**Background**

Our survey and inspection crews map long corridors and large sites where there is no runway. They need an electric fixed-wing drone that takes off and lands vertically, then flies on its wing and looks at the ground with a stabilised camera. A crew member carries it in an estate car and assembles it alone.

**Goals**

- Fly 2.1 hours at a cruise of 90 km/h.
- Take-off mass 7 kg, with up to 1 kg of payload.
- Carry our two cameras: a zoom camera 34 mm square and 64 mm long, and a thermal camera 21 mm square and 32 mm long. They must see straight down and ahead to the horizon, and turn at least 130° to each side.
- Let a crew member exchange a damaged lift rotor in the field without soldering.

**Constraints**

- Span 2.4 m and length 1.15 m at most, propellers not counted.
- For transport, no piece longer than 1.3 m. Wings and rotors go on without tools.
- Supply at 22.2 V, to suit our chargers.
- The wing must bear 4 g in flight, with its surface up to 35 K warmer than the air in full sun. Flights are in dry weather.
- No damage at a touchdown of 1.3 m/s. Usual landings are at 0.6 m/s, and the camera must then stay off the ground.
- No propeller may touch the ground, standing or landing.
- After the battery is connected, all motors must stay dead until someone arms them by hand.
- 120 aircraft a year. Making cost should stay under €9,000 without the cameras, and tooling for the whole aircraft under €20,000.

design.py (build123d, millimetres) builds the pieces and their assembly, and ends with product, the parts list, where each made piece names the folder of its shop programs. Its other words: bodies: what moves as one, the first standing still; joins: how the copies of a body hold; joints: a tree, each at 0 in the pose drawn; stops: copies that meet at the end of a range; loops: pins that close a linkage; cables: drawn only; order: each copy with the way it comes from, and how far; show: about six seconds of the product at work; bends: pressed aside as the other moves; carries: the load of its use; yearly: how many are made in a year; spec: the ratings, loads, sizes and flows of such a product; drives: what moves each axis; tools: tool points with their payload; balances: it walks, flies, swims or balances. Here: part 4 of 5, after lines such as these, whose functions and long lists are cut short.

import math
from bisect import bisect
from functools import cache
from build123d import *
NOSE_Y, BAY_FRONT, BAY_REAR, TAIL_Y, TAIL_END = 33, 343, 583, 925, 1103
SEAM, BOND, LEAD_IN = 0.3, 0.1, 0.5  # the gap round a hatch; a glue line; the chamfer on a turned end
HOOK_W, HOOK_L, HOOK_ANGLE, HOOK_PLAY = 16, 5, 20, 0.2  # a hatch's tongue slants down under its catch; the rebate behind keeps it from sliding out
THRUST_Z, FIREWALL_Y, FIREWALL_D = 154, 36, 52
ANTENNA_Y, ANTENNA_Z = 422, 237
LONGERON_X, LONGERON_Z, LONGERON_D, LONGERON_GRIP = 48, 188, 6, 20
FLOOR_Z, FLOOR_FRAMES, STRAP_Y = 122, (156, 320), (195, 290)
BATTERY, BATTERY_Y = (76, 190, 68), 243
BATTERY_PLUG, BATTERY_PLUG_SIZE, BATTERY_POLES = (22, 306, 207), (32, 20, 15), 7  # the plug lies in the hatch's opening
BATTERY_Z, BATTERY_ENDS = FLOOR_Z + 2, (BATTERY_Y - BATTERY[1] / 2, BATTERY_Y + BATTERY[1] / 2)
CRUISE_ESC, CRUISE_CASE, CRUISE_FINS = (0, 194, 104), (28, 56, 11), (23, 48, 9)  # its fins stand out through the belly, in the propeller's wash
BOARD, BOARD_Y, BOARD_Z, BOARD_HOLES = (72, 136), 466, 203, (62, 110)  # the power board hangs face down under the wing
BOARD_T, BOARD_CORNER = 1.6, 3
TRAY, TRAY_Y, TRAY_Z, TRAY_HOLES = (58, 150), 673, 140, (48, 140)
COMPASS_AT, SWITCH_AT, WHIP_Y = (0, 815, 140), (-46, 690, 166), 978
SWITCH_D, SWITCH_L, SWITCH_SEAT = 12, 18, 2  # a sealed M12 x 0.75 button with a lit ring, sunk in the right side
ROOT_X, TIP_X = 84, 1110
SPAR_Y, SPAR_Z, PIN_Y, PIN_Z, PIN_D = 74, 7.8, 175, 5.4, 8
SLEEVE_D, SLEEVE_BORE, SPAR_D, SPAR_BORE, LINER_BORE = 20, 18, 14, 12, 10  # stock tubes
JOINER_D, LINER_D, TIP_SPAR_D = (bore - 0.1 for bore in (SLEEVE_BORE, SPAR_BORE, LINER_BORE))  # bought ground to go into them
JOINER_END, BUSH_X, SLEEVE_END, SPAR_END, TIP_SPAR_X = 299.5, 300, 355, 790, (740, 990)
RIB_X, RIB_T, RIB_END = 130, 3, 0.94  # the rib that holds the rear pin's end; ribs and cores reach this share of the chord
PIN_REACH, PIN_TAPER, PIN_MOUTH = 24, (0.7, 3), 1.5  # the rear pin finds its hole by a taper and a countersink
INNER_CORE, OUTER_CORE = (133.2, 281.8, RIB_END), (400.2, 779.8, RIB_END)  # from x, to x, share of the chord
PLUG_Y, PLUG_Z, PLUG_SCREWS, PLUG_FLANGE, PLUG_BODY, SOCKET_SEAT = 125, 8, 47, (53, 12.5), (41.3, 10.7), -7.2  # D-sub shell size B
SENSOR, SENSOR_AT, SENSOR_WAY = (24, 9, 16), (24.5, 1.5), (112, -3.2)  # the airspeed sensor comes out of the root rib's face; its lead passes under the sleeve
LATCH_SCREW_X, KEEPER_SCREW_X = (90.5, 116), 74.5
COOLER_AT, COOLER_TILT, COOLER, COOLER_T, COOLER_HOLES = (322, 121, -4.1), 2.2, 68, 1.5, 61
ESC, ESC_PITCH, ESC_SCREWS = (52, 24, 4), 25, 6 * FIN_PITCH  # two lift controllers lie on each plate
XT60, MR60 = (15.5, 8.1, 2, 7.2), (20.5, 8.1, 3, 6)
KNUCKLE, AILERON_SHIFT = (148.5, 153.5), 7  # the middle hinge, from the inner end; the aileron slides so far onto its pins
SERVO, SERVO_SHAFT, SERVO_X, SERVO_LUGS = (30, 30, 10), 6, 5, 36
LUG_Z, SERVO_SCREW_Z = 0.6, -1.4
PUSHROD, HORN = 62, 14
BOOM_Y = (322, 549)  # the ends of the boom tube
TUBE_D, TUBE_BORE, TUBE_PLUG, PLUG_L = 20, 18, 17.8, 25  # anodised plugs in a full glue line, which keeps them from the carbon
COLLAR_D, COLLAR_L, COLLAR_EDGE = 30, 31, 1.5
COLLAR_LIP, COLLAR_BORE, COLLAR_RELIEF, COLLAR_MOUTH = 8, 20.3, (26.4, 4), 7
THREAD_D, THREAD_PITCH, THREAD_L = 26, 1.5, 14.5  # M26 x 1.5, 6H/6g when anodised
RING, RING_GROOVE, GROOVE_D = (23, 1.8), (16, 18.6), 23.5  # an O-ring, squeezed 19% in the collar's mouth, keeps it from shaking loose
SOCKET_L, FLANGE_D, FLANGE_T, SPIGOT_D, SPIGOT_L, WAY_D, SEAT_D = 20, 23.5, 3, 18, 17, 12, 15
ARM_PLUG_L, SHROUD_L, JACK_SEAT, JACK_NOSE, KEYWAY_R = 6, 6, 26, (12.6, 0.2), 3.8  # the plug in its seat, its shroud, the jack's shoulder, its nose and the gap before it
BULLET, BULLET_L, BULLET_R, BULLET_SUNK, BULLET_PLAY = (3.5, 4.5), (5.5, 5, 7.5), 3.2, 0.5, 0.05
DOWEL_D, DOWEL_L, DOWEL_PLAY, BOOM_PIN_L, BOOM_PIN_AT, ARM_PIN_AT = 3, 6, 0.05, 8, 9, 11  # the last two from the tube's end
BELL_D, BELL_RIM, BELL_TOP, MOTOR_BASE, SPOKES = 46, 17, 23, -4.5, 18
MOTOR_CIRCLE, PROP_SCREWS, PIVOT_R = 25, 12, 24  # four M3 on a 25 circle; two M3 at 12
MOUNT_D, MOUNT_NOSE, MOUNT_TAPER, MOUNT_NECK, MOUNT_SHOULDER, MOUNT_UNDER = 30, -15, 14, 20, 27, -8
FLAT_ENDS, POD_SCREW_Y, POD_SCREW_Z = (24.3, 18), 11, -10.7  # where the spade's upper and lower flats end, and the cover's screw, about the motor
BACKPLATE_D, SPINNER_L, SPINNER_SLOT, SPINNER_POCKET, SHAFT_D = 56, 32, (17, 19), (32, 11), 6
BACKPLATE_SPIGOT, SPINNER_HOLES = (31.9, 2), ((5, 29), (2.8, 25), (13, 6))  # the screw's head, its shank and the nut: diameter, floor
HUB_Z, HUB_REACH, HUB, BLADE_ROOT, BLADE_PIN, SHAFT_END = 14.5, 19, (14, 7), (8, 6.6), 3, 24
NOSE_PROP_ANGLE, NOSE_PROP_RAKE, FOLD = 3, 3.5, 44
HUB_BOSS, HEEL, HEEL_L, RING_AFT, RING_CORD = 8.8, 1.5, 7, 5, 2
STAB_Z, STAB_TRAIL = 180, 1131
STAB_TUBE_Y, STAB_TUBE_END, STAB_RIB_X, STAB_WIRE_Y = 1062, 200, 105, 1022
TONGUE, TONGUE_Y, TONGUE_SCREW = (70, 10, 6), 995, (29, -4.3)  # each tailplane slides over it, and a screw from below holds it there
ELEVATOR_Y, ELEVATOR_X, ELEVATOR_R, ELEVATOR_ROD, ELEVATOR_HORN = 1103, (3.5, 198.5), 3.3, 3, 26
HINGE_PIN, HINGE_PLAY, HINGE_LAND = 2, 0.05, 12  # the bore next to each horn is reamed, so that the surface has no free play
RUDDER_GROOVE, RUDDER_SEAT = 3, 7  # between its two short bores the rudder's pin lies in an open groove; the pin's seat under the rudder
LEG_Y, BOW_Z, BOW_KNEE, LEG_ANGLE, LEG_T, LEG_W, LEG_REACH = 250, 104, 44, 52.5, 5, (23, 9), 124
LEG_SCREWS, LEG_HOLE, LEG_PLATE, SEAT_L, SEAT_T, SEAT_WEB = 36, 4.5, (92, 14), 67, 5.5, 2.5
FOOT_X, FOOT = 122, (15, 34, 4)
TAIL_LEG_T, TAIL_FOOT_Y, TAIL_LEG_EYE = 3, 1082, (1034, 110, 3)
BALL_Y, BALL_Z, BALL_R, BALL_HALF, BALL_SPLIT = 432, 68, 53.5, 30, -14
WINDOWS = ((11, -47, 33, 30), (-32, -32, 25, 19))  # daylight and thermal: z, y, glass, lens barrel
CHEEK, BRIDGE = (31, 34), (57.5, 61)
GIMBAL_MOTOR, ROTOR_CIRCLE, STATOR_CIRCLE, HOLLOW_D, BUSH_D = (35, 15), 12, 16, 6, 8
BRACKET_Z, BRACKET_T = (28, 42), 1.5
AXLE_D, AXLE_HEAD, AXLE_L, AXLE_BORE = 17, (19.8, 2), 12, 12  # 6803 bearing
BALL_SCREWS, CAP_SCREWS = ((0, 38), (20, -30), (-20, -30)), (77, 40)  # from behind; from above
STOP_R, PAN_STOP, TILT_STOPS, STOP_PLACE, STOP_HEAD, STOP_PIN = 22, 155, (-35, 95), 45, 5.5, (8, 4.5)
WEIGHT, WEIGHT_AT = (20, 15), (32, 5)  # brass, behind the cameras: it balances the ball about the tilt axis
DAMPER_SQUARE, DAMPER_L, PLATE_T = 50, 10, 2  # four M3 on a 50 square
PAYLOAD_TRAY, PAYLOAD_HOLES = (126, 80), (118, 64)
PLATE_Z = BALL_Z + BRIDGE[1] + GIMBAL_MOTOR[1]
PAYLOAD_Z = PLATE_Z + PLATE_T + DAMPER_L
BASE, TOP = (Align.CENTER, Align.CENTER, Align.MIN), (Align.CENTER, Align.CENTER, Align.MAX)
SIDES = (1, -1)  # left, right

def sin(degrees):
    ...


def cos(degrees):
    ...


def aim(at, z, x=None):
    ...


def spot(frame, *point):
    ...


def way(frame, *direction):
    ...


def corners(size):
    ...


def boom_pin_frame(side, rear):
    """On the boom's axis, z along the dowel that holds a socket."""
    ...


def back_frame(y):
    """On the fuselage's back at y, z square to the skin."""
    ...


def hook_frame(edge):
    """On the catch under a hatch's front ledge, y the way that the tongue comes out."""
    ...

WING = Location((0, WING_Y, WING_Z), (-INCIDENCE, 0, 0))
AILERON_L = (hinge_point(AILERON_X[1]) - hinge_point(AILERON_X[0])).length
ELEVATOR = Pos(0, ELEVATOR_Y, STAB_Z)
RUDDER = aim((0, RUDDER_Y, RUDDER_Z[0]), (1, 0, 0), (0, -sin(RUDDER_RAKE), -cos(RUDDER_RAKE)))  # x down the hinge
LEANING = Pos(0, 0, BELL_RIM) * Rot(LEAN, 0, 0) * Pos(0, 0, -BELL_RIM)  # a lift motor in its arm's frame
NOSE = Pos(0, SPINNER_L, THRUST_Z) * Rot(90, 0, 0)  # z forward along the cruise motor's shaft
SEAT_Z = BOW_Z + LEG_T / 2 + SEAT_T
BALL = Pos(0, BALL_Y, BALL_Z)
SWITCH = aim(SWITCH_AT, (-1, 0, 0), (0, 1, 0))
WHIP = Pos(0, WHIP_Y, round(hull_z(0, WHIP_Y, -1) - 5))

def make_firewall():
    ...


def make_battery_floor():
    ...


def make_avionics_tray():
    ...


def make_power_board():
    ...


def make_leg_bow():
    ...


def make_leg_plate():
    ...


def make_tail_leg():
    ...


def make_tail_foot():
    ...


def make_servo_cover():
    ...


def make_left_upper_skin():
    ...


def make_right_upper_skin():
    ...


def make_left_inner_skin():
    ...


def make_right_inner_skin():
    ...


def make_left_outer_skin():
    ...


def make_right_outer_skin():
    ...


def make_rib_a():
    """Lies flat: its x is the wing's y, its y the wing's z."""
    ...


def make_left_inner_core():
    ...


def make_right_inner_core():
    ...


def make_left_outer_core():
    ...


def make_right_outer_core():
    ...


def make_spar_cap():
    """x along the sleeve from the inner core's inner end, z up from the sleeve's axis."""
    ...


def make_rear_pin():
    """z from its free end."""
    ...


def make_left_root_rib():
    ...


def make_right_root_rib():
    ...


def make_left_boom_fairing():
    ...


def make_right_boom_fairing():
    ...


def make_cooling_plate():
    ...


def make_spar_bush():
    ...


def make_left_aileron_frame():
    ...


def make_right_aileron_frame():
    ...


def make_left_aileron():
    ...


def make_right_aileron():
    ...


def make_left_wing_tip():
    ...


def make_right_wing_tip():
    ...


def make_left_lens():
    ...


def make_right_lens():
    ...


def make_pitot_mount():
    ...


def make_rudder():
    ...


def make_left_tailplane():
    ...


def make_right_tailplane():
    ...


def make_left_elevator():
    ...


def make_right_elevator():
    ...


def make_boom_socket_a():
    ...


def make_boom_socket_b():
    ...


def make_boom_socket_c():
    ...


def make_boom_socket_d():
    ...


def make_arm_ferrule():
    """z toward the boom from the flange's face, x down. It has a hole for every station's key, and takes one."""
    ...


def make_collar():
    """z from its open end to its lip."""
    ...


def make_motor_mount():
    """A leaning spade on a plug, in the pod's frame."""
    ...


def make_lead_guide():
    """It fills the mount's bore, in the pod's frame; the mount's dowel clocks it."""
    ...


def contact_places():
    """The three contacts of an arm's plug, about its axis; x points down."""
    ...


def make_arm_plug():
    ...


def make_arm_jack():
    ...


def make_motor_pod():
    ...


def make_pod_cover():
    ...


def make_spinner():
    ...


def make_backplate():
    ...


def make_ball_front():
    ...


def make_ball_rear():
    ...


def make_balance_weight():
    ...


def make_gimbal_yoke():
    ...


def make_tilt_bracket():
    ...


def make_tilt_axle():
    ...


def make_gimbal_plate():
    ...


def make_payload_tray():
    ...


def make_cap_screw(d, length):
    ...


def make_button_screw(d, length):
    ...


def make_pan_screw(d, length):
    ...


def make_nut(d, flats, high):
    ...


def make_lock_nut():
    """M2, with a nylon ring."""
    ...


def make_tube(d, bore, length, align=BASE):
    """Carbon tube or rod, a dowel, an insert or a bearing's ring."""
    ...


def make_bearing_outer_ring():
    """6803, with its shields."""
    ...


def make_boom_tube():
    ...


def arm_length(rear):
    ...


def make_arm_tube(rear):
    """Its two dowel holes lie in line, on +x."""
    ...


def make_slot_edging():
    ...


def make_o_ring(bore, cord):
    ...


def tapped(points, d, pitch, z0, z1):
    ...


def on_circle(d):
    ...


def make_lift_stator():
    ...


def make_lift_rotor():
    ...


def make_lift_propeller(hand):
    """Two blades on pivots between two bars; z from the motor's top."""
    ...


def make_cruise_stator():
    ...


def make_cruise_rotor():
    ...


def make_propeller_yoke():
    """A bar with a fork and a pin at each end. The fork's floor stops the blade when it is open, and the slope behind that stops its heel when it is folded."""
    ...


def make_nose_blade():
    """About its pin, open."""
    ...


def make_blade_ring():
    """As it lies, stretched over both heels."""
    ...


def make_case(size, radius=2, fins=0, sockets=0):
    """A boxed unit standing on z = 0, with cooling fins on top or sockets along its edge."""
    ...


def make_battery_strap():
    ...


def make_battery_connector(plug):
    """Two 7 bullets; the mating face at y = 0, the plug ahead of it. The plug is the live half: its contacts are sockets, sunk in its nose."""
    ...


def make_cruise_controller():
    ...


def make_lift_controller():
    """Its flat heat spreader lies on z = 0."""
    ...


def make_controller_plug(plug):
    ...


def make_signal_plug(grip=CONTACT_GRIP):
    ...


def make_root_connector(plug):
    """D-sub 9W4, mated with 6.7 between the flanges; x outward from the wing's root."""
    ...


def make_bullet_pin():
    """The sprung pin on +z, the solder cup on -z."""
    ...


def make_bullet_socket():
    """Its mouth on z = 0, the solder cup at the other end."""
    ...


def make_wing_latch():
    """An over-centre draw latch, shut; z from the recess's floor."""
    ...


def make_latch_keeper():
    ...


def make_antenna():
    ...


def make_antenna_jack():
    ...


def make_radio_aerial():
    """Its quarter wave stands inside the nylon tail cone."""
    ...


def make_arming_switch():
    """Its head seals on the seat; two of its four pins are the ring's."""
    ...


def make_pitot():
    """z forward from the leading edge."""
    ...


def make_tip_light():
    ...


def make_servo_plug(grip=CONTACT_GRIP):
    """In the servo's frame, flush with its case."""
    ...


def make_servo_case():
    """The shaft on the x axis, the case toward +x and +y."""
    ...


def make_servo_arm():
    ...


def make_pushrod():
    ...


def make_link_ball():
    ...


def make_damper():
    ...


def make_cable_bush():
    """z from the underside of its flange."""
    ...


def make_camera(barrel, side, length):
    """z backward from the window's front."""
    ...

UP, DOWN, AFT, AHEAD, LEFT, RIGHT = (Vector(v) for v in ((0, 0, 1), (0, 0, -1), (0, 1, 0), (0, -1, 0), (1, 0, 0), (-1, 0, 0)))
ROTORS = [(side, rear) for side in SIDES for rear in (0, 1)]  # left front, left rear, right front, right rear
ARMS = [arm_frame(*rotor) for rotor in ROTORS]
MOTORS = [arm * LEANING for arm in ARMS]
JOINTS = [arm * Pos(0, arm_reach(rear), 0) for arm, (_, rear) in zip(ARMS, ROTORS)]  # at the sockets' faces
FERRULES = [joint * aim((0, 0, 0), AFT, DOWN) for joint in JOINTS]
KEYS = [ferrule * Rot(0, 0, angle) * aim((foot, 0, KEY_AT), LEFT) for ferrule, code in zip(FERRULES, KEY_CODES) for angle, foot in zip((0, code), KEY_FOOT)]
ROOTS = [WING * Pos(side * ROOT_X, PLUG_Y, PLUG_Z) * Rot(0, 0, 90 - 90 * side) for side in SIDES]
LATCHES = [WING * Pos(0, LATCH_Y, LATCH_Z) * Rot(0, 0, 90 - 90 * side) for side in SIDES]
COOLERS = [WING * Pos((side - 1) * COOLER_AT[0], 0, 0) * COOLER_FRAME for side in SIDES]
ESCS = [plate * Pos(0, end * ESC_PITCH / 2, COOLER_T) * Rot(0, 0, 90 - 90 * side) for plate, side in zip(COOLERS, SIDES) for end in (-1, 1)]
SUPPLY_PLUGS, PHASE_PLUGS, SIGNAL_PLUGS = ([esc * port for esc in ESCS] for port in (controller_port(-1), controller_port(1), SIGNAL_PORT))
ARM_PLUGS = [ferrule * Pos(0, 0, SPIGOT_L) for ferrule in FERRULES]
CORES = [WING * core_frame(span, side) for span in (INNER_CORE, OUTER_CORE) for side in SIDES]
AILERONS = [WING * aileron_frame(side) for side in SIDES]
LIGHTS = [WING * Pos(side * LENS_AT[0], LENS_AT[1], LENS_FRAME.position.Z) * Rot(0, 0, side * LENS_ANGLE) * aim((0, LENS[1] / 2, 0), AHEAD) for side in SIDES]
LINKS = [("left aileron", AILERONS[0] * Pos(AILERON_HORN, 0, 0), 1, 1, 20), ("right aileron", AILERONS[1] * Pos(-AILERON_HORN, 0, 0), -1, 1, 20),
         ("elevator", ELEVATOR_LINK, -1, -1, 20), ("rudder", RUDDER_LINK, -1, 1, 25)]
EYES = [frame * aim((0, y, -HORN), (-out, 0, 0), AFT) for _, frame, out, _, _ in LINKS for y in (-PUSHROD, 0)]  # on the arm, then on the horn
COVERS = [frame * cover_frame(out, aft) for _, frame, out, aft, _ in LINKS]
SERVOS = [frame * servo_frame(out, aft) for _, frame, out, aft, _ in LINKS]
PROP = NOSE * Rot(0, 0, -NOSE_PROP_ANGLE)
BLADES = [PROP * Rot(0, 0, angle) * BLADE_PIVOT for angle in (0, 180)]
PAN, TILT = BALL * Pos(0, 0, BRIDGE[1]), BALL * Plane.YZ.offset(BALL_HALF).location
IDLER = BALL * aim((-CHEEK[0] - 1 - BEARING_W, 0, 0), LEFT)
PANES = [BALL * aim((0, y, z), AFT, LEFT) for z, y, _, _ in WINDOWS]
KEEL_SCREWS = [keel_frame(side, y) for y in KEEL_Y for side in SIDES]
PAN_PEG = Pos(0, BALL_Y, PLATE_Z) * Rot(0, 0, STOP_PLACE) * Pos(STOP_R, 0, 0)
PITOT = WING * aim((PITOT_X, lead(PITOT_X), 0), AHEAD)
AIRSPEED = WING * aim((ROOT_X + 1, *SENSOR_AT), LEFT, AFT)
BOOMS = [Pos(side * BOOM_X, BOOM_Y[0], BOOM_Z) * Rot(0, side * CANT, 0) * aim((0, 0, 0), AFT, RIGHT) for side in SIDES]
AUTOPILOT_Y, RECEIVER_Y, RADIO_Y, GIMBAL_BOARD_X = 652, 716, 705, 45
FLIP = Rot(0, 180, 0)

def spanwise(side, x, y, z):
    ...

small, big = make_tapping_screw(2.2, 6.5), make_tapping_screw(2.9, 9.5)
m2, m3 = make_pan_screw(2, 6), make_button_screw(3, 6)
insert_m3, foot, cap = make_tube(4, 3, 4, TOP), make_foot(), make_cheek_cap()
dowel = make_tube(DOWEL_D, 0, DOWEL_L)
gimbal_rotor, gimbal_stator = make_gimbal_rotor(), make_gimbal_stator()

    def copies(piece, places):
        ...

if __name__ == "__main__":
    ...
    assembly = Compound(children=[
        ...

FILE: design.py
        *copies(insert_m3, [place * Pos(0, 0, -1.6) for place in KEEL_SCREWS]),  # Keel insert
        *copies(m3, KEEL_SCREWS),  # Keel screw

        Pos(0, LEG_Y, BOW_Z) * make_leg_bow(),  # Leg bow-1
        Pos(0, LEG_Y, SEAT_Z) * make_leg_plate(),  # Leg plate-1
        *copies(make_button_screw(4, 16), [Pos(side * LEG_SCREWS / 2, LEG_Y, BOW_Z - LEG_T / 2) * FLIP for side in SIDES]),  # Leg screw
        *copies(foot, [Pos(side * FOOT_X, LEG_Y, 0) * Rot(0, 0, 90 - 90 * side) for side in SIDES]),  # Foot
        aim((-TAIL_LEG_T / 2, TAIL_FOOT_Y, 0), LEFT, AFT) * make_tail_leg(),  # Tail leg-1
        Pos(0, TAIL_FOOT_Y, 0) * make_tail_foot(),  # Tail foot-1

        aim((0, FIREWALL_Y + 3, THRUST_Z), AHEAD, LEFT) * make_firewall(),  # Firewall-1
        NOSE * make_cruise_stator(),  # Cruise stator-1
        PROP * make_cruise_rotor(),  # Cruise rotor-1
        *copies(make_button_screw(3, 8), [NOSE * Pos(x, y, SPINNER_L - FIREWALL_Y) for x, y in on_circle(MOTOR_CIRCLE)]),  # Cruise motor screw
        PROP * make_backplate(),  # Backplate-1
        PROP * make_propeller_yoke(),  # Propeller yoke-1
        *copies(make_nose_blade(), BLADES),  # Nose blade
        PROP * Pos(0, 0, HUB_Z - RING_AFT) * make_blade_ring(),  # Blade ring-1
        PROP * aim((0, SHAFT_D / 2 - 0.4 + 4, HUB_Z), AFT) * make_tube(3, 0, 4, TOP),  # Propeller set screw-1
        PROP * Pos(0, 0, HUB_Z + HUB[1] / 2) * make_nut(SHAFT_D, 10, 5.2),  # Propeller nut-1
        PROP * make_spinner(),  # Spinner-1
        PROP * Pos(0, 0, SPINNER_HOLES[0][1]) * make_cap_screw(2.5, 12),  # Spinner screw-1
        Pos(*CRUISE_ESC) * make_cruise_controller(),  # Cruise controller-1

        Pos(0, BATTERY_Y, FLOOR_Z) * make_battery_floor(),  # Battery floor-1
        Pos(0, BATTERY_Y, BATTERY_Z) * make_case(BATTERY, 8),  # Battery-1
        *copies(make_battery_strap(), [Pos(0, y, BATTERY_Z) for y in STRAP_Y]),  # Battery strap
        Pos(*BATTERY_PLUG) * make_battery_connector(False),  # Battery socket-1
        Pos(*BATTERY_PLUG) * make_battery_connector(True),  # Battery plug-1
        Pos(0, BOARD_Y, BOARD_Z) * FLIP * make_power_board(),  # Power board-1
        *copies(big, [Pos(x, BOARD_Y + y, BOARD_Z - BOARD_T) * FLIP for x, y in corners(BOARD_HOLES)]),  # Board screw
        Pos(0, TRAY_Y, TRAY_Z) * make_avionics_tray(),  # Avionics tray-1
        *copies(big, [Pos(x, TRAY_Y + y, TRAY_Z + 2) for x, y in corners(TRAY_HOLES)]),  # Tray screw
        *copies(make_case((9, 14, 3), 1), [Pos(x, AUTOPILOT_Y + y, TRAY_Z + 2) for x, y in corners((35, 64))]),  # Autopilot damper
        Pos(0, AUTOPILOT_Y, TRAY_Z + 5) * make_case((44, 82, 16), 4, sockets=6),  # Autopilot-1
        Pos(0, RECEIVER_Y, TRAY_Z + 2) * make_case((40, 34, 10), sockets=2),  # Satellite receiver-1
        Pos(0, RADIO_Y, TRAY_Z) * FLIP * make_case((30, 50, 11), fins=9),  # Data radio-1
        Pos(*COMPASS_AT) * make_case((20, 20, 6)),  # Compass-1
        SWITCH * make_arming_switch(),  # Arming switch-1
        SWITCH * Pos(0, 0, -SWITCH_SEAT) * FLIP * make_nut(SWITCH_D, 14, 2.5),  # Switch nut-1
        Pos(0, ANTENNA_Y, ANTENNA_Z) * make_antenna_jack(),  # Antenna jack-1
        Pos(0, ANTENNA_Y, ANTENNA_Z) * make_nut(6.35, 8, 1.7),  # Antenna nut-1
        Pos(0, ANTENNA_Y, ANTENNA_Z) * make_antenna(),  # Antenna-1
        WHIP * make_radio_aerial(),  # Radio aerial-1

        WING * make_left_upper_skin(),  # Left upper skin-1
        WING * make_right_upper_skin(),  # Right upper skin-1
        WING * make_left_inner_skin(),  # Left inner skin-1
        WING * make_right_inner_skin(),  # Right inner skin-1
        WING * make_left_outer_skin(),  # Left outer skin-1
        WING * make_right_outer_skin(),  # Right outer skin-1
        WING * make_left_root_rib(),  # Left root rib-1
        WING * make_right_root_rib(),  # Right root rib-1
        WING * make_left_boom_fairing(),  # Left boom fairing-1
        WING * make_right_boom_fairing(),  # Right boom fairing-1
        WING * make_left_aileron_frame(),  # Left aileron frame-1
        WING * make_right_aileron_frame(),  # Right aileron frame-1
        WING * make_left_aileron(),  # Left aileron-1
        WING * make_right_aileron(),  # Right aileron-1
        WING * make_left_wing_tip(),  # Left wing tip-1
        WING * make_right_wing_tip(),  # Right wing tip-1
        WING * make_left_lens(),  # Left lens-1
        WING * make_right_lens(),  # Right lens-1
        LIGHTS[0] * make_tip_light(),  # Left light-1
        LIGHTS[1] * make_tip_light(),  # Right light-1
        *copies(make_rib_a(), [WING * Plane.YZ.offset(x).location for x in (RIB_X, -RIB_X - RIB_T)]),  # Rib A
        CORES[0] * make_left_inner_core(),  # Left inner core-1
        CORES[1] * make_right_inner_core(),  # Right inner core-1
        CORES[2] * make_left_outer_core(),  # Left outer core-1
        CORES[3] * make_right_outer_core(),  # Right outer core-1
        *copies(make_tube(SLEEVE_D, SLEEVE_BORE, SLEEVE_END - ROOT_X - 1), [spanwise(side, ROOT_X + 1, SPAR_Y, SPAR_Z) for side in SIDES]),  # Wing sleeve
        *copies(make_spar_cap(), [WING * Pos(side * INNER_CORE[0], SPAR_Y, SPAR_Z) * Rot(0, 0, 90 - 90 * side) for side in SIDES]),  # Spar cap
        *copies(make_spar_bush(), [spanwise(side, BUSH_X, SPAR_Y, SPAR_Z) for side in SIDES]),  # Spar bush
        *copies(make_tube(SPAR_D, SPAR_BORE, SPAR_END - BUSH_X), [spanwise(side, BUSH_X, SPAR_Y, SPAR_Z) for side in SIDES]),  # Spar
        *copies(make_tube(LINER_D, LINER_BORE, SPAR_END - TIP_SPAR_X[0]), [spanwise(side, TIP_SPAR_X[0], SPAR_Y, SPAR_Z) for side in SIDES]),  # Spar liner
        *copies(make_tube(TIP_SPAR_D, 8, TIP_SPAR_X[1] - TIP_SPAR_X[0]), [spanwise(side, TIP_SPAR_X[0], SPAR_Y, SPAR_Z) for side in SIDES]),  # Tip spar
        *copies(make_rear_pin(), [spanwise(side, ROOT_X - PIN_REACH, PIN_Y, PIN_Z) for side in SIDES]),  # Rear pin
        *copies(make_tube(HINGE_PIN, 0, 16), [frame * aim((side * x, 0, 0), (side, 0, 0)) for frame, side in zip(AILERONS, SIDES) for x in (-5.5, AILERON_L - 10.5)]),  # Aileron pin
        *copies(make_tube(HINGE_PIN, 0, 10), [frame * aim((side * (KNUCKLE[1] - 4.4), 0, 0), (side, 0, 0)) for frame, side in zip(AILERONS, SIDES)]),  # Knuckle pin
        WING * make_pitot_mount(),  # Pitot mount-1
        PITOT * make_pitot(),  # Pitot-1
        AIRSPEED * make_case(SENSOR, 1.5),  # Airspeed sensor-1
        *copies(make_root_connector(False), ROOTS),  # Root socket
        *copies(make_root_connector(True), ROOTS),  # Root plug
        *copies(small, [root * aim((SOCKET_SEAT + 1, end * PLUG_SCREWS / 2, 0), LEFT) for root in ROOTS for end in SIDES]),  # Socket screw
        *copies(small, [root * aim((0.5, end * PLUG_SCREWS / 2, 0), RIGHT) for root in ROOTS for end in SIDES]),  # Plug screw
        *copies(make_wing_latch(), LATCHES),  # Wing latch
        *copies(make_latch_keeper(), LATCHES),  # Latch keeper
        *copies(small, [latch * Pos(x, 0, 1) for latch in LATCHES for x in (KEEPER_SCREW_X, *LATCH_SCREW_X)]),  # Latch screw
        *copies(make_cooling_plate(), COOLERS),  # Cooling plate
        *copies(make_lift_controller(), ESCS),  # Lift controller
        *copies(make_pan_screw(2, 5), [esc * Pos(end * ESC_SCREWS / 2, 0, -COOLER_T) * FLIP for esc in ESCS for end in SIDES]),  # Controller screw
        *copies(make_controller_plug(XT60), SUPPLY_PLUGS),  # Supply plug
        *copies(make_controller_plug(MR60), PHASE_PLUGS),  # Phase plug
        *copies(make_signal_plug(), SIGNAL_PLUGS),  # Signal plug
        *copies(small, [plate * Pos(x, y, 0) * FLIP for plate in COOLERS for x, y in corners((COOLER_HOLES, COOLER_HOLES))]),  # Plate screw

        *copies(make_boom_tube(), BOOMS),  # Boom tube
        *copies(make_slot_edging(), BOOMS),  # Slot edging
        JOINTS[0] * aim((0, 0, 0), AHEAD, DOWN) * make_boom_socket_a(),  # Boom socket A-1
        JOINTS[1] * aim((0, 0, 0), AHEAD, DOWN) * make_boom_socket_b(),  # Boom socket B-1
        JOINTS[2] * aim((0, 0, 0), AHEAD, DOWN) * make_boom_socket_c(),  # Boom socket C-1
        JOINTS[3] * aim((0, 0, 0), AHEAD, DOWN) * make_boom_socket_d(),  # Boom socket D-1
        *copies(make_tube(DOWEL_D, 0, BOOM_PIN_L), [boom_pin_frame(*rotor) * Pos(0, 0, KEYWAY_R + BOND) for rotor in ROTORS]),  # Boom pin
        *copies(make_o_ring(*RING), [joint * aim((0, sum(RING_GROOVE) / 2, 0), AFT) for joint in JOINTS]),  # Collar ring
        *copies(make_arm_ferrule(), FERRULES),  # Arm ferrule
        *copies(dowel, KEYS),  # Arm key
        *copies(make_collar(), [joint * aim((0, SOCKET_L, 0), AHEAD) for joint in JOINTS]),  # Collar

        *copies(make_arm_plug(), ARM_PLUGS),  # Arm plug
        *copies(make_arm_jack(), ARM_PLUGS),  # Arm jack
        *copies(make_bullet_pin(), [plug * Pos(x, y, 0) for plug in ARM_PLUGS for x, y in contact_places()]),  # Bullet pin
        *copies(make_bullet_socket(), [plug * Pos(x, y, JACK_NOSE[1] + BULLET_SUNK) for plug in ARM_PLUGS for x, y in contact_places()]),  # Bullet socket
        *copies(make_arm_tube(0), [arm * aim((0, MOUNT_SHOULDER, 0), AFT, DOWN) for arm in ARMS[0::2]]),  # Front arm
        *copies(make_arm_tube(1), [arm * aim((0, MOUNT_SHOULDER, 0), AFT, DOWN) for arm in ARMS[1::2]]),  # Rear arm
        *copies(dowel, [arm * aim((0, MOUNT_SHOULDER + y, DOWEL_L - TUBE_D / 2 + BOND / 2), DOWN) for arm, (_, rear) in zip(ARMS, ROTORS) for y in (ARM_PIN_AT, arm_length(rear) - ARM_PIN_AT)]),  # Arm pin
        *copies(make_motor_mount(), ARMS),  # Motor mount
        *copies(make_lead_guide(), ARMS),  # Lead guide
        *copies(make_motor_pod(), ARMS),  # Motor pod
        *copies(make_pod_cover(), ARMS),  # Pod cover
        *copies(m3, [motor * Pos(0, POD_SCREW_Y, POD_SCREW_Z) * FLIP for motor in MOTORS]),  # Pod screw
        *copies(make_lift_stator(), MOTORS),  # Lift stator
        *copies(make_lift_rotor(), MOTORS),  # Lift rotor
        *copies(make_button_screw(3, 8), [motor * Pos(x, y, MOUNT_UNDER) * FLIP for motor in MOTORS for x, y in on_circle(MOTOR_CIRCLE)]),  # Lift motor screw
        *copies(make_lift_propeller(1), [MOTORS[k] * Pos(0, 0, BELL_TOP) for k in (0, 3)]),  # Anticlockwise propeller
        *copies(make_lift_propeller(-1), [MOTORS[k] * Pos(0, 0, BELL_TOP) for k in (1, 2)]),  # Clockwise propeller
        *copies(m3, [motor * Pos(side * PROP_SCREWS / 2, 0, BELL_TOP + 2.5) for motor in MOTORS for side in SIDES]),  # Propeller screw

        Location() * make_left_tailplane(),  # Left tailplane-1
        Location() * make_right_tailplane(),  # Right tailplane-1
        ELEVATOR * make_left_elevator(),  # Left elevator-1
        ELEVATOR * make_right_elevator(),  # Right elevator-1
        Location() * make_rudder(),  # Rudder-1
        aim((-STAB_TUBE_END, STAB_TUBE_Y, STAB_Z), LEFT) * make_tube(PIN_D, 6, 2 * STAB_TUBE_END),  # Tail tube-1
        *copies(small, [Pos(side * TONGUE_SCREW[0], TONGUE_Y, STAB_Z + TONGUE_SCREW[1]) * FLIP for side in SIDES]),  # Tailplane screw
        ELEVATOR * aim((-ELEVATOR_X[1] - 8.5, 0, 0), LEFT) * make_tube(ELEVATOR_ROD, 0, 2 * ELEVATOR_X[1] + 17),  # Elevator rod-1
        RUDDER * aim((RUDDER_SEAT, 0, 0), RIGHT) * make_tube(HINGE_PIN, 0, 143),  # Rudder pin-1
        *copies(make_servo_case(), SERVOS),  # Servo
        *copies(make_servo_plug(), SERVOS),  # Servo plug
        *copies(make_servo_arm(), [frame * Pos(0, -PUSHROD, 0) * Rot(0, 0, 90 - 90 * out) for _, frame, out, _, _ in LINKS]),  # Servo arm
        *copies(make_servo_cover(), COVERS),  # Servo cover
        *copies(small, [cover * Pos(0, end * SERVO_LUGS / 2, SERVO_SCREW_Z) * FLIP for cover in COVERS for end in SIDES]),  # Servo screw
        *copies(make_pushrod(), [eye * Pos(0, 0, 2) for eye in EYES[::2]]),  # Pushrod
        *copies(make_link_ball(), EYES),  # Link ball
        *copies(make_cap_screw(2, 10), [eye * Pos(0, 0, 4) for eye in EYES]),  # Link screw
        *copies(make_lock_nut(), [eye * Pos(0, 0, -2) * FLIP for eye in EYES]),  # Link nut

        Pos(0, BALL_Y, PAYLOAD_Z) * make_payload_tray(),  # Payload tray-1
        *copies(big, [Pos(x, BALL_Y + y, PAYLOAD_Z + PLATE_T) for x, y in corners(PAYLOAD_HOLES)]),  # Payload screw
        Pos(GIMBAL_BOARD_X, BALL_Y, PAYLOAD_Z + PLATE_T) * make_case((30, 36, 8), sockets=2),  # Gimbal controller-1
        *copies(make_damper(), [Pos(x, BALL_Y + y, PLATE_Z + PLATE_T) for x, y in corners((DAMPER_SQUARE, DAMPER_SQUARE))]),  # Damper
        *copies(m3, [Pos(x, BALL_Y + y, z) * turn for z, turn in ((PLATE_Z, FLIP), (PAYLOAD_Z + PLATE_T, Pos())) for x, y in corners((DAMPER_SQUARE, DAMPER_SQUARE))]),  # Damper screw
        Pos(0, BALL_Y, PLATE_Z) * make_gimbal_plate(),  # Gimbal plate-1
        PAN_PEG * FLIP * make_cap_screw(3, 6),  # Pan stop screw-1
        PAN_PEG * Pos(0, 0, PLATE_T) * make_nut(3, 5.5, 2.4),  # Pan stop nut-1
        Pos(0, BALL_Y, PLATE_Z + PLATE_T) * make_cable_bush(),  # Cable bush-1
        *copies(gimbal_stator, [PAN, TILT]),  # Gimbal stator
        *copies(gimbal_rotor, [PAN, TILT]),  # Gimbal rotor
        *copies(m2, [motor * Pos(x, y, GIMBAL_MOTOR[1] + t) for motor, t in ((PAN, PLATE_T), (TILT, BRACKET_T)) for x, y in on_circle(STATOR_CIRCLE)]),  # Stator screw
        *copies(m2, [motor * Pos(x, y, -t) * FLIP for motor, t in ((PAN, BRIDGE[1] - BRIDGE[0]), (TILT, 2.5)) for x, y in on_circle(ROTOR_CIRCLE)]),  # Rotor screw
        BALL * make_gimbal_yoke(),  # Gimbal yoke-1
        *copies(cap, [BALL, BALL * Rot(0, 0, 180)]),  # Cheek cap
        *copies(small, [BALL * Pos(x, y, BRIDGE[1]) for x, y in corners(CAP_SCREWS)]),  # Cheek screw
        TILT * Pos(0, 0, GIMBAL_MOTOR[1]) * make_tilt_bracket(),  # Tilt bracket-1
        *copies(small, [TILT * Pos(0, z, GIMBAL_MOTOR[1] + BRACKET_T) for z in BRACKET_Z]),  # Bracket screw
        IDLER * make_bearing_outer_ring(),  # Bearing outer ring-1
        IDLER * make_tube(19.9, AXLE_D, 5),  # Bearing inner ring-1
        IDLER * make_tilt_axle(),  # Tilt axle-1
        BALL * make_ball_rear(),  # Ball rear-1
        BALL * aim((STOP_PIN[1] - BALL_HALF, 0, -STOP_R), RIGHT) * make_tube(DOWEL_D, 0, STOP_PIN[0]),  # Tilt stop pin-1
        BALL * aim((0, *WEIGHT_AT), AFT) * make_balance_weight(),  # Balance weight-1
        BALL * make_ball_front(),  # Ball front-1
        *copies(small, [BALL * aim((x, BALL_SPLIT + 1.5, z), AFT) for x, z in BALL_SCREWS]),  # Shell screw
        PANES[0] * make_tube(WINDOWS[0][2], 0, 2),  # Daylight window-1
        PANES[1] * make_tube(WINDOWS[1][2], 0, 2),  # Thermal window-1
        PANES[0] * make_camera(WINDOWS[0][3], 34, 56),  # Daylight camera-1
        PANES[1] * make_camera(WINDOWS[1][3], 21, 24),  # Thermal camera-1
    ])


# ======================================================================== The product
GREY, BLACK, DARK = "#9b9fa6 paint", "black plastic", "#3a3b3d paint"
HANDS, ROTOR_NAMES = ("Left", "Right"), ("left front rotor", "left rear rotor", "right front rotor", "right rear rotor")
PROPELLERS = ("Anticlockwise propeller-1", "Clockwise propeller-1", "Clockwise propeller-2", "Anticlockwise propeller-2")
BLADE_NAMES, NOSE_BLADES = ("first nose blade", "second nose blade"), ("Nose blade-1", "Nose blade-2")
NOSE_SHELLS = ("Left nose shell-1", "Right nose shell-1")
ARM_TUBES = ("Front arm-1", "Rear arm-1", "Front arm-2", "Rear arm-2")
SOCKETS = tuple(f"Boom socket {letter}" for letter in "ABCD")
SURFACES = (["Left aileron-1", "Aileron pin-1", "Aileron pin-2", "Knuckle pin-1"], ["Right aileron-1", "Aileron pin-3", "Aileron pin-4", "Knuckle pin-2"],
            ["Left elevator-1", "Right elevator-1", "Elevator rod-1"], ["Rudder-1"])


def batch(name, k, count):
    """The k-th batch, from 0, of so many copies."""
    return [f"{name}-{k * count + i + 1}" for i in range(count)]


def made(material, finish, *names, **more):
    return {name: {"folder": name.lower().replace(" ", "_"), "material": material, "finish": finish, **more} for name in names}


def bought(what, finish, grams, material="aluminium", **more):
    return {"bought": what, "finish": finish, "grams": grams, "material": material, **more}


def carbon(d, bore, length, finish="#1c1c1e plastic", work=""):
    what = (f"carbon fibre tube {d} x {bore} x {length}" if bore else f"carbon fibre rod {d} x {length}") + work
    return bought(what, finish, round(math.pi / 4 * (d * d - bore * bore) * length * 0.00155, 1), "carbon fibre")


def both(*names):
    return [f"{hand} {name}" for name in names for hand in HANDS]


LIFT_MOTOR, CRUISE_MOTOR = "brushless outrunner motor 4014, 450 rpm/V, 22.2 V, 25 A, 40 A peak", "brushless outrunner motor 3520 with M6 shaft, 420 rpm/V, 22.2 V 900 W"
FOLDING_UNIT = f"folding propeller 13 x 10 inch on a {2 * HUB_REACH} yoke with {SHAFT_D} bore, with stops and a rubber return ring"
SERVO_UNIT, LINK_UNIT = "digital wing servo 30 x 30 x 10, 7.4 V 1.2 A, 0.75 N m, metal gears, socket in its case", f"pushrod with two M2 ball links, {PUSHROD} centres"
GIMBAL_UNIT = "hollow-shaft gimbal motor 2804 with magnetic encoder, 12 V 6 W"
pieces = {
    **made("PA12", GREY, "Centre section", "Rear section", "Tail section", "Belly module", "Front hatch", "Rear hatch", "Rudder", "Servo cover", "Pitot mount", "Motor pod", "Pod cover",
           *both("nose shell", "root rib", "boom fairing", "aileron frame", "aileron", "wing tip", "tailplane", "elevator")),
    **made("PA12", "#84878d paint", "Gimbal yoke", "Cheek cap", "Ball rear", "Ball front"),
    **made("PA12", BLACK, "Foot", "Tail foot", "Spar cap", "Lead guide", "Arm plug", "Arm jack"),
    **made("resin", "clear", *both("lens")),
    **made("ABS", GREY, *both("upper skin", "inner skin", "outer skin"), flexible=True),  # drawn onto the cores in a vacuum bag as they are bonded
    **made("foam", "white foam", *both("inner core", "outer core")),  # rigid closed-cell structural foam
    **made("plywood", "birch", "Rib A"),
    **made("phenolic laminate", BLACK, "Battery floor", "Avionics tray"),
    **made("aluminium 6061-T6", "aluminium", "Firewall", "Latch strike", "Payload tray", "Gimbal plate", "Tilt bracket", "Tilt axle", "Spinner", "Backplate"),
    **made("aluminium 6063-T6", "anodised aluminium", "Cooling plate"),
    **made("aluminium 6061-T6", "anodised aluminium", "Spar bush", "Arm ferrule"),
    **made("brass C360", "brass", "Balance weight"),
    **made("aluminium 6061-T6", "anodised aluminium", "Motor mount",
           threads=[{"male": False, "d": 3, "pitch": 0.5, "from": list(spot(LEANING, 0, POD_SCREW_Y, MOUNT_UNDER)), "to": list(spot(LEANING, 0, POD_SCREW_Y, MOTOR_BASE))}]),
    **made("aluminium 7075-T6", "#1e1e20 anodised aluminium", "Leg bow"), **made("aluminium 6061-T6", "#1e1e20 anodised aluminium", "Tail leg"),
    **made("aluminium 7075-T6", "anodised aluminium", "Leg plate", threads=tapped([(side * LEG_SCREWS / 2, 0) for side in SIDES], 4, 0.7, 0, LEG_T)),
    **made("aluminium 6061-T6", "#3a3b3d anodised aluminium", *SOCKETS, threads=[{"male": True, "d": THREAD_D, "pitch": THREAD_PITCH, "from": [0, 0, 0], "to": [0, 0, -THREAD_L]}]),
    **made("aluminium 6061-T6", "#3a3b3d anodised aluminium", "Collar", threads=tapped([(0, 0)], THREAD_D, THREAD_PITCH, COLLAR_MOUTH, COLLAR_L - COLLAR_LIP - COLLAR_RELIEF[1])),
    **made("FR4", "green", "Power board"),

    "Longeron": carbon(LONGERON_D, 4, BAY_REAR - BAY_FRONT + 2 * LONGERON_GRIP), "Centre sleeve": carbon(SLEEVE_D, SLEEVE_BORE, 2 * ROOT_X),
    "Joiner": carbon(JOINER_D, 15, 2 * JOINER_END, work=", ground"), "Wing sleeve": carbon(SLEEVE_D, SLEEVE_BORE, SLEEVE_END - ROOT_X - 1), "Spar": carbon(SPAR_D, SPAR_BORE, SPAR_END - BUSH_X),
    "Spar liner": carbon(LINER_D, LINER_BORE, SPAR_END - TIP_SPAR_X[0], work=", ground"), "Tip spar": carbon(TIP_SPAR_D, 8, TIP_SPAR_X[1] - TIP_SPAR_X[0], work=", ground"),
    "Tail tube": carbon(PIN_D, 6, 2 * STAB_TUBE_END),
    "Rear pin": carbon(PIN_D, 6, RIB_X + RIB_T - ROOT_X + PIN_REACH, work=", one end tapered"), "Boom tube": carbon(TUBE_D, TUBE_BORE, BOOM_Y[1] - BOOM_Y[0], work=", slotted and drilled"),
    "Front arm": carbon(TUBE_D, TUBE_BORE, arm_length(0), GREY, ", drilled"), "Rear arm": carbon(TUBE_D, TUBE_BORE, arm_length(1), GREY, ", drilled"),
    "Elevator rod": carbon(ELEVATOR_ROD, 0, round(2 * ELEVATOR_X[1] + 17)), "Rudder pin": carbon(HINGE_PIN, 0, 143),

    "Lift stator": bought(LIFT_MOTOR, "#4a2f20 paint", 88, threads=tapped(on_circle(MOTOR_CIRCLE), 3, 0.5, MOTOR_BASE, 1)),
    "Lift rotor": bought(LIFT_MOTOR, "#2a2a2c anodised aluminium", 57, threads=tapped([(side * PROP_SCREWS / 2, 0) for side in SIDES], 3, 0.5, BELL_TOP, BELL_TOP - 5)),
    "Cruise stator": bought(CRUISE_MOTOR, "copper", 115, threads=tapped(on_circle(MOTOR_CIRCLE), 3, 0.5, SPINNER_L - FIREWALL_Y - 3, SPINNER_L - FIREWALL_Y - 9)),
    "Cruise rotor": bought(CRUISE_MOTOR, "#2a2a2c anodised aluminium", 82,
                           threads=[*tapped([(0, 0)], 2.5, 0.45, SHAFT_END, SHAFT_END - 8.5), {"male": True, "d": SHAFT_D, "pitch": 1, "from": [0, 0, SHAFT_END], "to": [0, 0, HUB_Z + 2]}]),
    "Anticlockwise propeller": bought("folding propeller 15 x 8 inch, anticlockwise, with hub", DARK, 27, "carbon fibre"),
    "Clockwise propeller": bought("folding propeller 15 x 8 inch, clockwise, with hub", DARK, 27, "carbon fibre"),
    "Propeller yoke": bought(FOLDING_UNIT, "#55565a anodised aluminium", 10, threads=[{"male": False, "d": 3, "pitch": 0.5, "from": [0, HUB[0] / 2, HUB_Z], "to": [0, SHAFT_D / 2, HUB_Z]}]),
    "Nose blade": bought(FOLDING_UNIT, BLACK, 12, "carbon fibre"), "Blade ring": bought(FOLDING_UNIT, "black rubber", 0.3, "rubber EPDM"),
    "Lift controller": bought("brushless speed controller 22.2 V 40 A with enable input, XT60 and MR60 sockets", BLACK, 26, threads=tapped([(end * ESC_SCREWS / 2, 0) for end in SIDES], 2, 0.4, 0, ESC[2])),
    "Cruise controller": bought("brushless speed controller 22.2 V 60 A with heat sink, brake and enable input", BLACK, 48),
    "Supply plug": bought("XT60 plug, two poles, 30 A, 60 A peak", "#e0b020 plastic", 3.5, "PA6"), "Phase plug": bought("MR60 plug, three poles, 30 A, 60 A peak", "#e0b020 plastic", 4.5, "PA6"),
    "Signal plug": bought("four-pole signal plug, 1.0 pitch, 1 A", "white plastic", 0.1, "PA6"),
    "Servo plug": bought("three-pole latching plug, 1.5 pitch, 2 A", "white plastic", 0.1, "PA6"),
    "Servo": bought(SERVO_UNIT, "#b3261e anodised aluminium", 21), "Servo arm": bought(SERVO_UNIT, "aluminium", 2),
    "Pushrod": bought(LINK_UNIT, BLACK, 2, "steel"), "Link ball": bought(LINK_UNIT, "brass", 0.3, "brass"),
    "Gimbal stator": bought(GIMBAL_UNIT, BLACK, 22, threads=tapped(on_circle(STATOR_CIRCLE), 2, 0.4, GIMBAL_MOTOR[1], GIMBAL_MOTOR[1] - 5.2)),
    "Gimbal rotor": bought(GIMBAL_UNIT, BLACK, 17, threads=tapped(on_circle(ROTOR_CIRCLE), 2, 0.4, 0, 4.6)),
    "Gimbal controller": bought("two-axis gimbal controller with video encoder, 12 V 3 W", BLACK, 14, "ABS"),
    "Daylight camera": bought("10x zoom block camera with inertial sensor, 12 V 3 W", BLACK, 70), "Thermal camera": bought("thermal camera core 640 x 512, 5 V 1 W", BLACK, 22),
    "Daylight window": bought("coated glass window 33 x 2", "#101012 glass", 4, "glass"), "Thermal window": bought("coated germanium window 25 x 2", "#2a2a2e glass", 5, "glass"),
    "Damper": bought("silicone vibration mount 10 x 10, two M3 bushes", "black rubber", 1.5, "silicone", threads=tapped([(0, 0)], 3, 0.5, 0, 4.6) + tapped([(0, 0)], 3, 0.5, DAMPER_L, DAMPER_L - 4.6)),
    "Cable bush": bought("nylon cable bush for an 8 hole", BLACK, 0.2, "PA6"),
    "Slot edging": bought("rubber edging strip for 1 sheet, 125 long", "black rubber", 0.3, "rubber CR"), "Collar ring": {"bought": f"ORING {RING[0]}x{RING[1]}"},
    "Battery": bought("lithium battery pack 6S 22.2 V 25 Ah, 7 C, with 175 A fuse, protection, balancer and thermistor", "#2c4f86 plastic", 2130, "PVC"),
    "Battery strap": bought("hook-and-loop strap 20 x 350", "black fabric", 5, "fabric"),
    "Battery socket": bought("polarised anti-spark connector 150 A, 200 A peak, with pins", BLACK, 16, "PA6"),
    "Battery plug": bought("polarised anti-spark connector plug 150 A, 200 A peak, with shrouded sockets", BLACK, 20, "PA6"),
    "Root socket": bought("D-sub 9W4 socket, 4 x 40 A and 5 signals", "steel", 15, "steel"), "Root plug": bought("D-sub 9W4 plug, 4 x 40 A and 5 signals", "steel", 15, "steel"),
    "Bullet pin": bought("gold-plated bullet contact 3.5, pin, 30 A, 60 A peak", "brass", 0.8, "brass"), "Bullet socket": bought("gold-plated bullet contact 3.5, socket, 30 A, 60 A peak", "brass", 0.5, "brass"),
    "Autopilot": bought("autopilot with inertial sensors and barometer, 5 V 2.5 W", "#d86a1e plastic", 45, "ABS"), "Autopilot damper": bought("self-adhesive damping pad 9 x 14 x 3", "grey foam", 0.1, "foam"),
    "Satellite receiver": bought("RTK satellite receiver, 5 V 1 W", BLACK, 18), "Data radio": bought("data and video radio, 12 V 5 W", "aluminium", 28),
    "Compass": bought("compass module, 5 V 0.1 W", BLACK, 4, "ABS"), "Airspeed sensor": bought("airspeed sensor with its own regulator, 7.4 V 0.1 W", BLACK, 4, "ABS"),
    "Pitot": bought("pitot-static probe 6 x 52", DARK, 4), "Radio aerial": bought("quarter-wave radio antenna 2.4 GHz", DARK, 3, "ABS"),
    "Antenna": bought("helical satellite antenna 26 x 54, SMA", DARK, 19, "ABS", threads=tapped([(0, 0)], 6.35, 0.706, 2, 9)),
    "Antenna nut": bought("panel nut 1/4-36", "brass", 0.4, "brass", threads=tapped([(0, 0)], 6.35, 0.706, 0, 1.7)),
    "Antenna jack": bought("SMA bulkhead jack", "brass", 4, "brass", threads=[{"male": True, "d": 6.35, "pitch": 0.706, "from": [0, 0, 8], "to": [0, 0, -4]}]),
    "Wing latch": bought("over-centre draw latch 42 long, with spring loop", "stainless steel", 7, "stainless steel"), "Latch keeper": bought("keeper for a draw latch", "stainless steel", 1, "stainless steel"),
    "Hatch latch": bought("canopy latch with spring bolt", "#55565a anodised aluminium", 6),
    "Left light": {"bought": "LED 5", "finish": "red"}, "Right light": {"bought": "LED 5", "finish": "green"},
    "Arming switch": bought("sealed momentary push switch, IP67, M12 bush, 12 V 1 A, with a red LED ring", "#1e1e20 anodised aluminium", 6,
                            threads=[{"male": True, "d": SWITCH_D, "pitch": 0.75, "from": [0, 0, -10], "to": [0, 0, 0]}]),
    "Switch nut": bought("panel nut M12 x 0.75", "nickel", 1.2, "brass", threads=tapped([(0, 0)], SWITCH_D, 0.75, 0, 2.5)),
    "Bearing outer ring": {"bought": "BEARING 6803"}, "Bearing inner ring": {"bought": "BEARING 6803"},
    # Screws in metal are set with medium threadlocker, but for those of the covers and the keel; the link screws have lock nuts
    **{name: {"bought": size} for size, names in {
        "ISO7380 M3x6": ("Cover screw", "Keel screw", "Propeller screw", "Damper screw", "Pod screw"), "ISO7380 M3x8": ("Cruise motor screw", "Lift motor screw"), "ISO7380 M4x16": ("Leg screw",), "ISO7045 M2x5": ("Controller screw",),
        "ISO4762 M2x10": ("Link screw",), "ISO10511 M2": ("Link nut",), "ISO4762 M2.5x12": ("Spinner screw",), "ISO4026 M3x4": ("Propeller set screw",), "ISO7045 M2x6": ("Stator screw", "Rotor screw"),
        "ISO4032 M6": ("Propeller nut",), "ISO4762 M3x6": ("Pan stop screw",), "ISO4032 M3": ("Pan stop nut",),
        "TAPPING 2.2x6.5": ("Socket screw", "Plug screw", "Latch screw", "Plate screw", "Servo screw", "Bracket screw", "Tailplane screw", "Cheek screw", "Shell screw"),
        "TAPPING 2.9x9.5": ("Board screw", "Tray screw", "Payload screw"),
        "INSERT M3x4": ("Cover insert", "Keel insert"), "ISO2338 2x16": ("Aileron pin",), "ISO2338 2x10": ("Knuckle pin",)}.items() for name in names},
    **{name: {"bought": f"ISO2338 {DOWEL_D}x{length}", "finish": "stainless steel"}
       for name, length in (("Arm key", DOWEL_L), ("Arm pin", DOWEL_L), ("Boom pin", BOOM_PIN_L), ("Tilt stop pin", STOP_PIN[0]))},
}


def joined(how, host, *others):
    return [[other, host, how] for other in others]


def put(what, source=None, travel=20, **more):
    """A step of the assembly: the copies come from that way."""
    return {"put": [what] if isinstance(what, str) else what, **({"from": list(source), "travel": travel} if source else {}), **more}


def moved(what, *path, **more):
    return put(what, path=[list(move) for move in path], **more)


def hooked(what, edge):
    """A hatch, its rear a little raised, slides its tongue under the catch, then swings shut."""
    return moved(what, way(hook_frame(edge), *AFT) * (HOOK_L + 1.5), UP * 50, turn={"at": list(back_frame(edge[0][0]).position + AHEAD * 3), "axis": list(LEFT), "angle": 1.5})


def group(name, *steps):
    return {"group": name, "steps": list(steps)}


def hinge(name, on, moves, frame, axis, span=None):
    return {"name": name, "type": "hinge", "on": on, "moves": moves, "at": list(frame.position), "axis": list(way(frame, *axis)), **({"range": span} if span else {})}


bodies = {"airframe": [], "nose propeller": ["Cruise rotor-1", "Backplate-1", "Propeller yoke-1", "Blade ring-1", "Propeller set screw-1", "Propeller nut-1", "Spinner-1", "Spinner screw-1"],
          **{name: [copy] for name, copy in zip(BLADE_NAMES, NOSE_BLADES)},
          "gimbal yoke": ["Gimbal yoke-1", "Gimbal rotor-1", "Gimbal stator-2", "Tilt bracket-1", "Bearing outer ring-1", *batch("Cheek cap", 0, 2), *batch("Bracket screw", 0, 2),
                          *batch("Cheek screw", 0, 4), *batch("Rotor screw", 0, 4), *batch("Stator screw", 1, 4)],
          "camera ball": ["Ball rear-1", "Ball front-1", "Gimbal rotor-2", "Tilt axle-1", "Bearing inner ring-1", "Daylight window-1", "Thermal window-1", "Daylight camera-1", "Thermal camera-1",
                          "Tilt stop pin-1", "Balance weight-1", *batch("Rotor screw", 1, 4), *batch("Shell screw", 0, 3)]}
joints = [hinge("nose propeller", "airframe", "nose propeller", NOSE, UP), hinge("pan", "airframe", "gimbal yoke", PAN, UP, [-150, 150]), hinge("tilt", "gimbal yoke", "camera ball", BALL, LEFT, [-30, 90])]
# Turning, the nose blades fling themselves open. Whenever the motor stands, powered or not, their ring folds them: the tips are then 23 above the ground at any angle,
# and 6 with the legs at the end of their travel. The cruise motor can't be run on the ground.
joints += [{**hinge(name, "nose propeller", name, pivot, AFT, [0, FOLD]), "holds_by": "load"} for name, pivot in zip(BLADE_NAMES, BLADES)]
stops = [{"joint": name, "at": angle, "between": [copy, "Propeller yoke-1"]} for name, copy in zip(BLADE_NAMES, NOSE_BLADES) for angle in (0, FOLD)]
bends = [["Blade ring-1", copy] for copy in NOSE_BLADES]
drives = [{"joint": "nose propeller", "by": ["Cruise stator-1", "Cruise rotor-1"], "rated": 0.5, "peak": 0.9, "speed": 8500 * 6},
          *({"joint": name, "by": [f"Gimbal stator-{k}", f"Gimbal rotor-{k}"], "rated": 0.05, "peak": 0.1, "speed": 120} for k, name in ((1, "pan"), (2, "tilt")))]
loops = []
joins = [*joined("glue", "Centre section-1", *NOSE_SHELLS, "Rear section-1", "Centre sleeve-1", *batch("Longeron", 0, 2)),
         *joined("glue", *NOSE_SHELLS, "Battery socket-1"),
         *(join for k, shell in enumerate(NOSE_SHELLS, 1) for join in (*joined("glue", shell, "Firewall-1", "Battery floor-1", "Cruise controller-1", "Latch strike-1", "Leg plate-1", f"Longeron-{k}"),
                                                                        *joined("press", shell, f"Keel insert-{k}"))),
         *joined("glue", "Rear section-1", "Tail section-1", "Compass-1", *batch("Longeron", 0, 2)),
         *joined("glue", "Tail section-1", "Tail leg-1", "Tail tube-1", "Rudder pin-1", "Radio aerial-1"),
         *joined("glue", "Elevator rod-1", "Left elevator-1", "Right elevator-1"),
         *joined("glue", "Leg bow-1", *batch("Foot", 0, 2)), *joined("glue", "Tail leg-1", "Tail foot-1"), *joined("glue", "Front hatch-1", "Hatch latch-1"),
         *joined("press", "Centre section-1", *batch("Cover insert", 0, 4)), *joined("press", "Rear section-1", "Cover insert-5", *batch("Keel insert", 1, 2)),
         *joined("glue", "Avionics tray-1", "Satellite receiver-1", "Data radio-1", *batch("Autopilot damper", 0, 4)), *joined("glue", "Autopilot-1", *batch("Autopilot damper", 0, 4)),
         *joined("tie", "Battery-1", *batch("Battery strap", 0, 2)), *joined("tie", "Battery floor-1", *batch("Battery strap", 0, 2)), *joined("press", "Battery socket-1", "Battery plug-1"),
         *joined("glue", "Pitot mount-1", "Pitot-1", "Left upper skin-1", "Left outer skin-1"), *joined("glue", "Left root rib-1", "Airspeed sensor-1"),
         *joined("glue", "Payload tray-1", "Gimbal controller-1"), *joined("glue", "Gimbal yoke-1", "Bearing outer ring-1"), *joined("glue", "Gimbal plate-1", "Cable bush-1"),
         *joined("press", "Tilt axle-1", "Bearing inner ring-1"), *joined("glue", "Ball rear-1", "Tilt axle-1", "Tilt stop pin-1", "Balance weight-1"),
         *joined("glue", "Ball front-1", "Daylight window-1", "Thermal window-1", "Daylight camera-1", "Thermal camera-1")]


def servo_steps(k):
    _, frame, out, _, _ = LINKS[k]
    under, beside = way(frame, 0, 0, -1), way(frame, -out, 0, 0)
    return [put(f"@servo {k + 1}", under, 30), put(f"Servo cover-{k + 1}", under), put(batch("Servo screw", k, 2), under),
            put([f"Pushrod-{k + 1}", *batch("Link ball", k, 2)], under), moved(batch("Link screw", k, 2), beside * 10.3, under * 6, beside * -14, under * 20), moved(batch("Link nut", k, 2), beside * -4.3, under * 20)]


servo_groups = []
for k, (name, frame, out, aft, travel) in enumerate(LINKS):
    servo_groups.append(group(f"servo {k + 1}", put([f"Servo-{k + 1}", f"Servo arm-{k + 1}"]), put(f"Servo plug-{k + 1}", way(SERVOS[k], *RIGHT))))
    joins += joined("press", f"Servo-{k + 1}", f"Servo plug-{k + 1}")
    eye = lambda i: [f"Link {part}-{2 * k + i}" for part in ("ball", "screw", "nut")]
    bodies.update({f"{name} servo": [f"Servo arm-{k + 1}", *eye(1)], f"{name} pushrod": [f"Pushrod-{k + 1}"], name: SURFACES[k] + eye(2)})
    joints += [hinge(f"{name} servo", "airframe", f"{name} servo", frame * Pos(0, -PUSHROD, 0), LEFT, [-travel, travel]),
               hinge(f"{name} pushrod", f"{name} servo", f"{name} pushrod", EYES[2 * k] * Pos(0, 0, 2), UP), hinge(name, "airframe", name, frame, LEFT)]
    loops.append({"between": [f"{name} pushrod", name], "at": list(spot(EYES[2 * k + 1], 0, 0, 2)), "axis": list(way(frame, *LEFT))})
    drives.append({"joint": f"{name} servo", "by": [f"Servo-{k + 1}", f"Servo arm-{k + 1}"], "rated": 0.4, "peak": 0.75, "speed": 500})

arm_groups = []
for k, (name, arm, motor, tube) in enumerate(zip(ROTOR_NAMES, ARMS, MOTORS, ARM_TUBES)):
    n, top, shaft, inward = k + 1, way(arm, *UP), way(motor, *UP), way(arm, *AFT)
    bodies[name] = [f"Lift rotor-{n}", PROPELLERS[k], *batch("Propeller screw", k, 2)]
    joints.append(hinge(name, "airframe", name, motor, UP))
    # 0.021 N m an ampere. A rotor lifts 18 N at 5800 rpm and 0.38 N m, and 34 N at 8000 rpm and 0.7 N m: the four lift 1.9 times the weight
    drives.append({"joint": name, "by": [f"Lift stator-{n}", f"Lift rotor-{n}"], "rated": 0.5, "peak": 0.8, "speed": 8000 * 6})
    socket, pins = f"{SOCKETS[k]}-1", batch("Arm pin", k, 2)
    joins += [*joined("glue", tube, f"Motor mount-{n}", f"Motor pod-{n}", f"Arm ferrule-{n}"), *joined("press", f"Arm ferrule-{n}", *batch("Arm key", k, 2)),
              *joined("glue", f"Arm ferrule-{n}", f"Arm plug-{n}", pins[1]), *joined("glue", f"Motor mount-{n}", f"Lead guide-{n}", pins[0]),
              *joined("glue", f"Arm plug-{n}", *batch("Bullet pin", k, 3)), *joined("glue", f"Arm jack-{n}", *batch("Bullet socket", k, 3)),
              *joined("glue", socket, f"Arm jack-{n}", f"Boom tube-{k // 2 + 1}", f"Boom pin-{n}")]
    arm_groups += [group(f"ferrule {n}", put(f"Arm ferrule-{n}"), *(put(f"Arm key-{i + 1}", way(KEYS[i], *UP)) for i in (2 * k, 2 * k + 1)), put(f"Arm plug-{n}", inward, 55),
                         put(batch("Bullet pin", k, 3), inward)),
                   group(f"jack {n}", put(f"Arm jack-{n}"), put(batch("Bullet socket", k, 3), -inward)),
                   group(f"mount {n}", put(f"Motor mount-{n}"), put(f"Lead guide-{n}", inward, 30)),
                   group(f"arm {n}", put(f"Motor pod-{n}"), put(f"@mount {n}", -top, 30), put(tube, inward, 45), put(pins[0], -top),
                         put([f"Lift stator-{n}", f"Lift rotor-{n}"], shaft, 35), put(batch("Lift motor screw", k, 4), -shaft), put(f"Pod cover-{n}", -top), put(f"Pod screw-{n}", -shaft),
                         put(f"Collar-{n}", inward, 40), put(f"@ferrule {n}", inward, 60), put(pins[1], -top))]

wing_groups = []

for k, (hand, side) in enumerate(zip(HANDS, SIDES)):
    n, out, top, aft, along, plate = k + 1, LEFT * side, way(WING, *UP), way(WING, *AFT), way(AILERONS[k], side, 0, 0), way(COOLERS[k], *UP)
    part = lambda name: f"{hand} {name}-1"
    inner, outer = [part("root rib"), f"Rib A-{n}", part("inner core"), part("boom fairing")], [part("boom fairing"), part("outer core"), part("aileron frame")]
    joins += [*joined("glue", f"Wing sleeve-{n}", f"Spar bush-{n}", *inner), *joined("glue", f"Spar-{n}", f"Spar bush-{n}", *outer), *joined("glue", f"Rear pin-{n}", *inner[:2]),
              *joined("glue", f"Spar cap-{n}", f"Wing sleeve-{n}", part("upper skin")), *joined("glue", *inner[:2]),
              *joined("glue", f"Spar liner-{n}", f"Spar-{n}", f"Tip spar-{n}"), *joined("glue", f"Tip spar-{n}", part("aileron frame")),
              *joined("glue", part("upper skin"), part("inner skin"), part("outer skin"), part("wing tip"), *inner, *outer[1:]),
              *joined("glue", part("inner skin"), *inner), *joined("glue", part("outer skin"), part("wing tip"), *outer),
              *joined("glue", part("wing tip"), part("lens"), part("light")), *joined("glue", part("aileron"), *batch("Aileron pin", k, 2), f"Knuckle pin-{n}"),
              *joined("glue", f"Boom tube-{n}", part("boom fairing"), f"Slot edging-{n}"),
              *(join for i in (2 * k + 1, 2 * k + 2) for join in joined("press", f"Lift controller-{i}", f"Supply plug-{i}", f"Phase plug-{i}", f"Signal plug-{i}"))]
    pitot = [put("Pitot mount-1", -aft), put("Pitot-1", -aft)] if side > 0 else []
    wing_groups += [
        group(f"aileron {n}", put(part("aileron")), put(f"Aileron pin-{2 * k + 1}", -along), put(f"Aileron pin-{2 * k + 2}", along), moved(f"Knuckle pin-{n}", along * -6, way(AILERONS[k], *AHEAD) * 10)),
        group(f"boom {n}", put(f"Boom tube-{n}"), put(f"Slot edging-{n}", way(BOOMS[k], *AFT))),
        group(f"tip {n}", put(part("wing tip")), put(part("light"), way(LIGHTS[k], *UP)), put(part("lens"), way(LIGHTS[k], *UP), 30)),
        group(f"controllers {n}", put(f"Cooling plate-{n}"), put(batch("Lift controller", k, 2), plate), put(batch("Controller screw", k, 4), -plate),
              put(batch("Signal plug", k, 2), -out), put(batch("Supply plug", k, 2), -out), put(batch("Phase plug", k, 2), out)),
        group(f"wing {n}", put(part("boom fairing")), put(f"@boom {n}", AHEAD, 240), put(f"{SOCKETS[2 * k]}-1", AHEAD, 35), put(f"{SOCKETS[2 * k + 1]}-1", AFT, 35),
              put(batch("Boom pin", k, 2), way(ARMS[2 * k], *DOWN)), put(f"@jack {2 * k + 1}", AHEAD, 50), put(f"@jack {2 * k + 2}", AFT, 50),
              put(f"Spar-{n}", out, 110), put(f"Spar bush-{n}", -out, 90), put(f"Wing sleeve-{n}", -out, 90), put(f"Rib A-{n}", -out, 60), put(part("root rib"), -out, 50), put(f"Rear pin-{n}", -out, 60),
              put(f"Spar liner-{n}", out, 60), put(f"Tip spar-{n}", out, 60), put(part("aileron frame"), out, 220),
              *(put(part(f"{name} core"), way(CORES[2 * i + k], *DOWN), 40) for i, name in enumerate(("inner", "outer"))),
              put(f"Spar cap-{n}", top), put(part("upper skin"), top, 40), put(part("inner skin"), -top, 30), put(part("outer skin"), -top, 30),
              *pitot, moved(f"@aileron {n}", along * AILERON_SHIFT, aft * 60), put(f"@tip {n}", along, 80), *servo_steps(k), put(f"@controllers {n}", -plate, 30),
              put(batch("Plate screw", k, 4), -plate), put(f"Root plug-{n}", -out), put(batch("Plug screw", k, 2), -out), *[put("Airspeed sensor-1", -out)] * (side > 0),
              put(batch("Collar ring", k, 2), in_place="opened"))]

toe = Vector(cos(LEG_ANGLE), 0, -sin(LEG_ANGLE))
order = [
    *servo_groups, *arm_groups, *wing_groups,
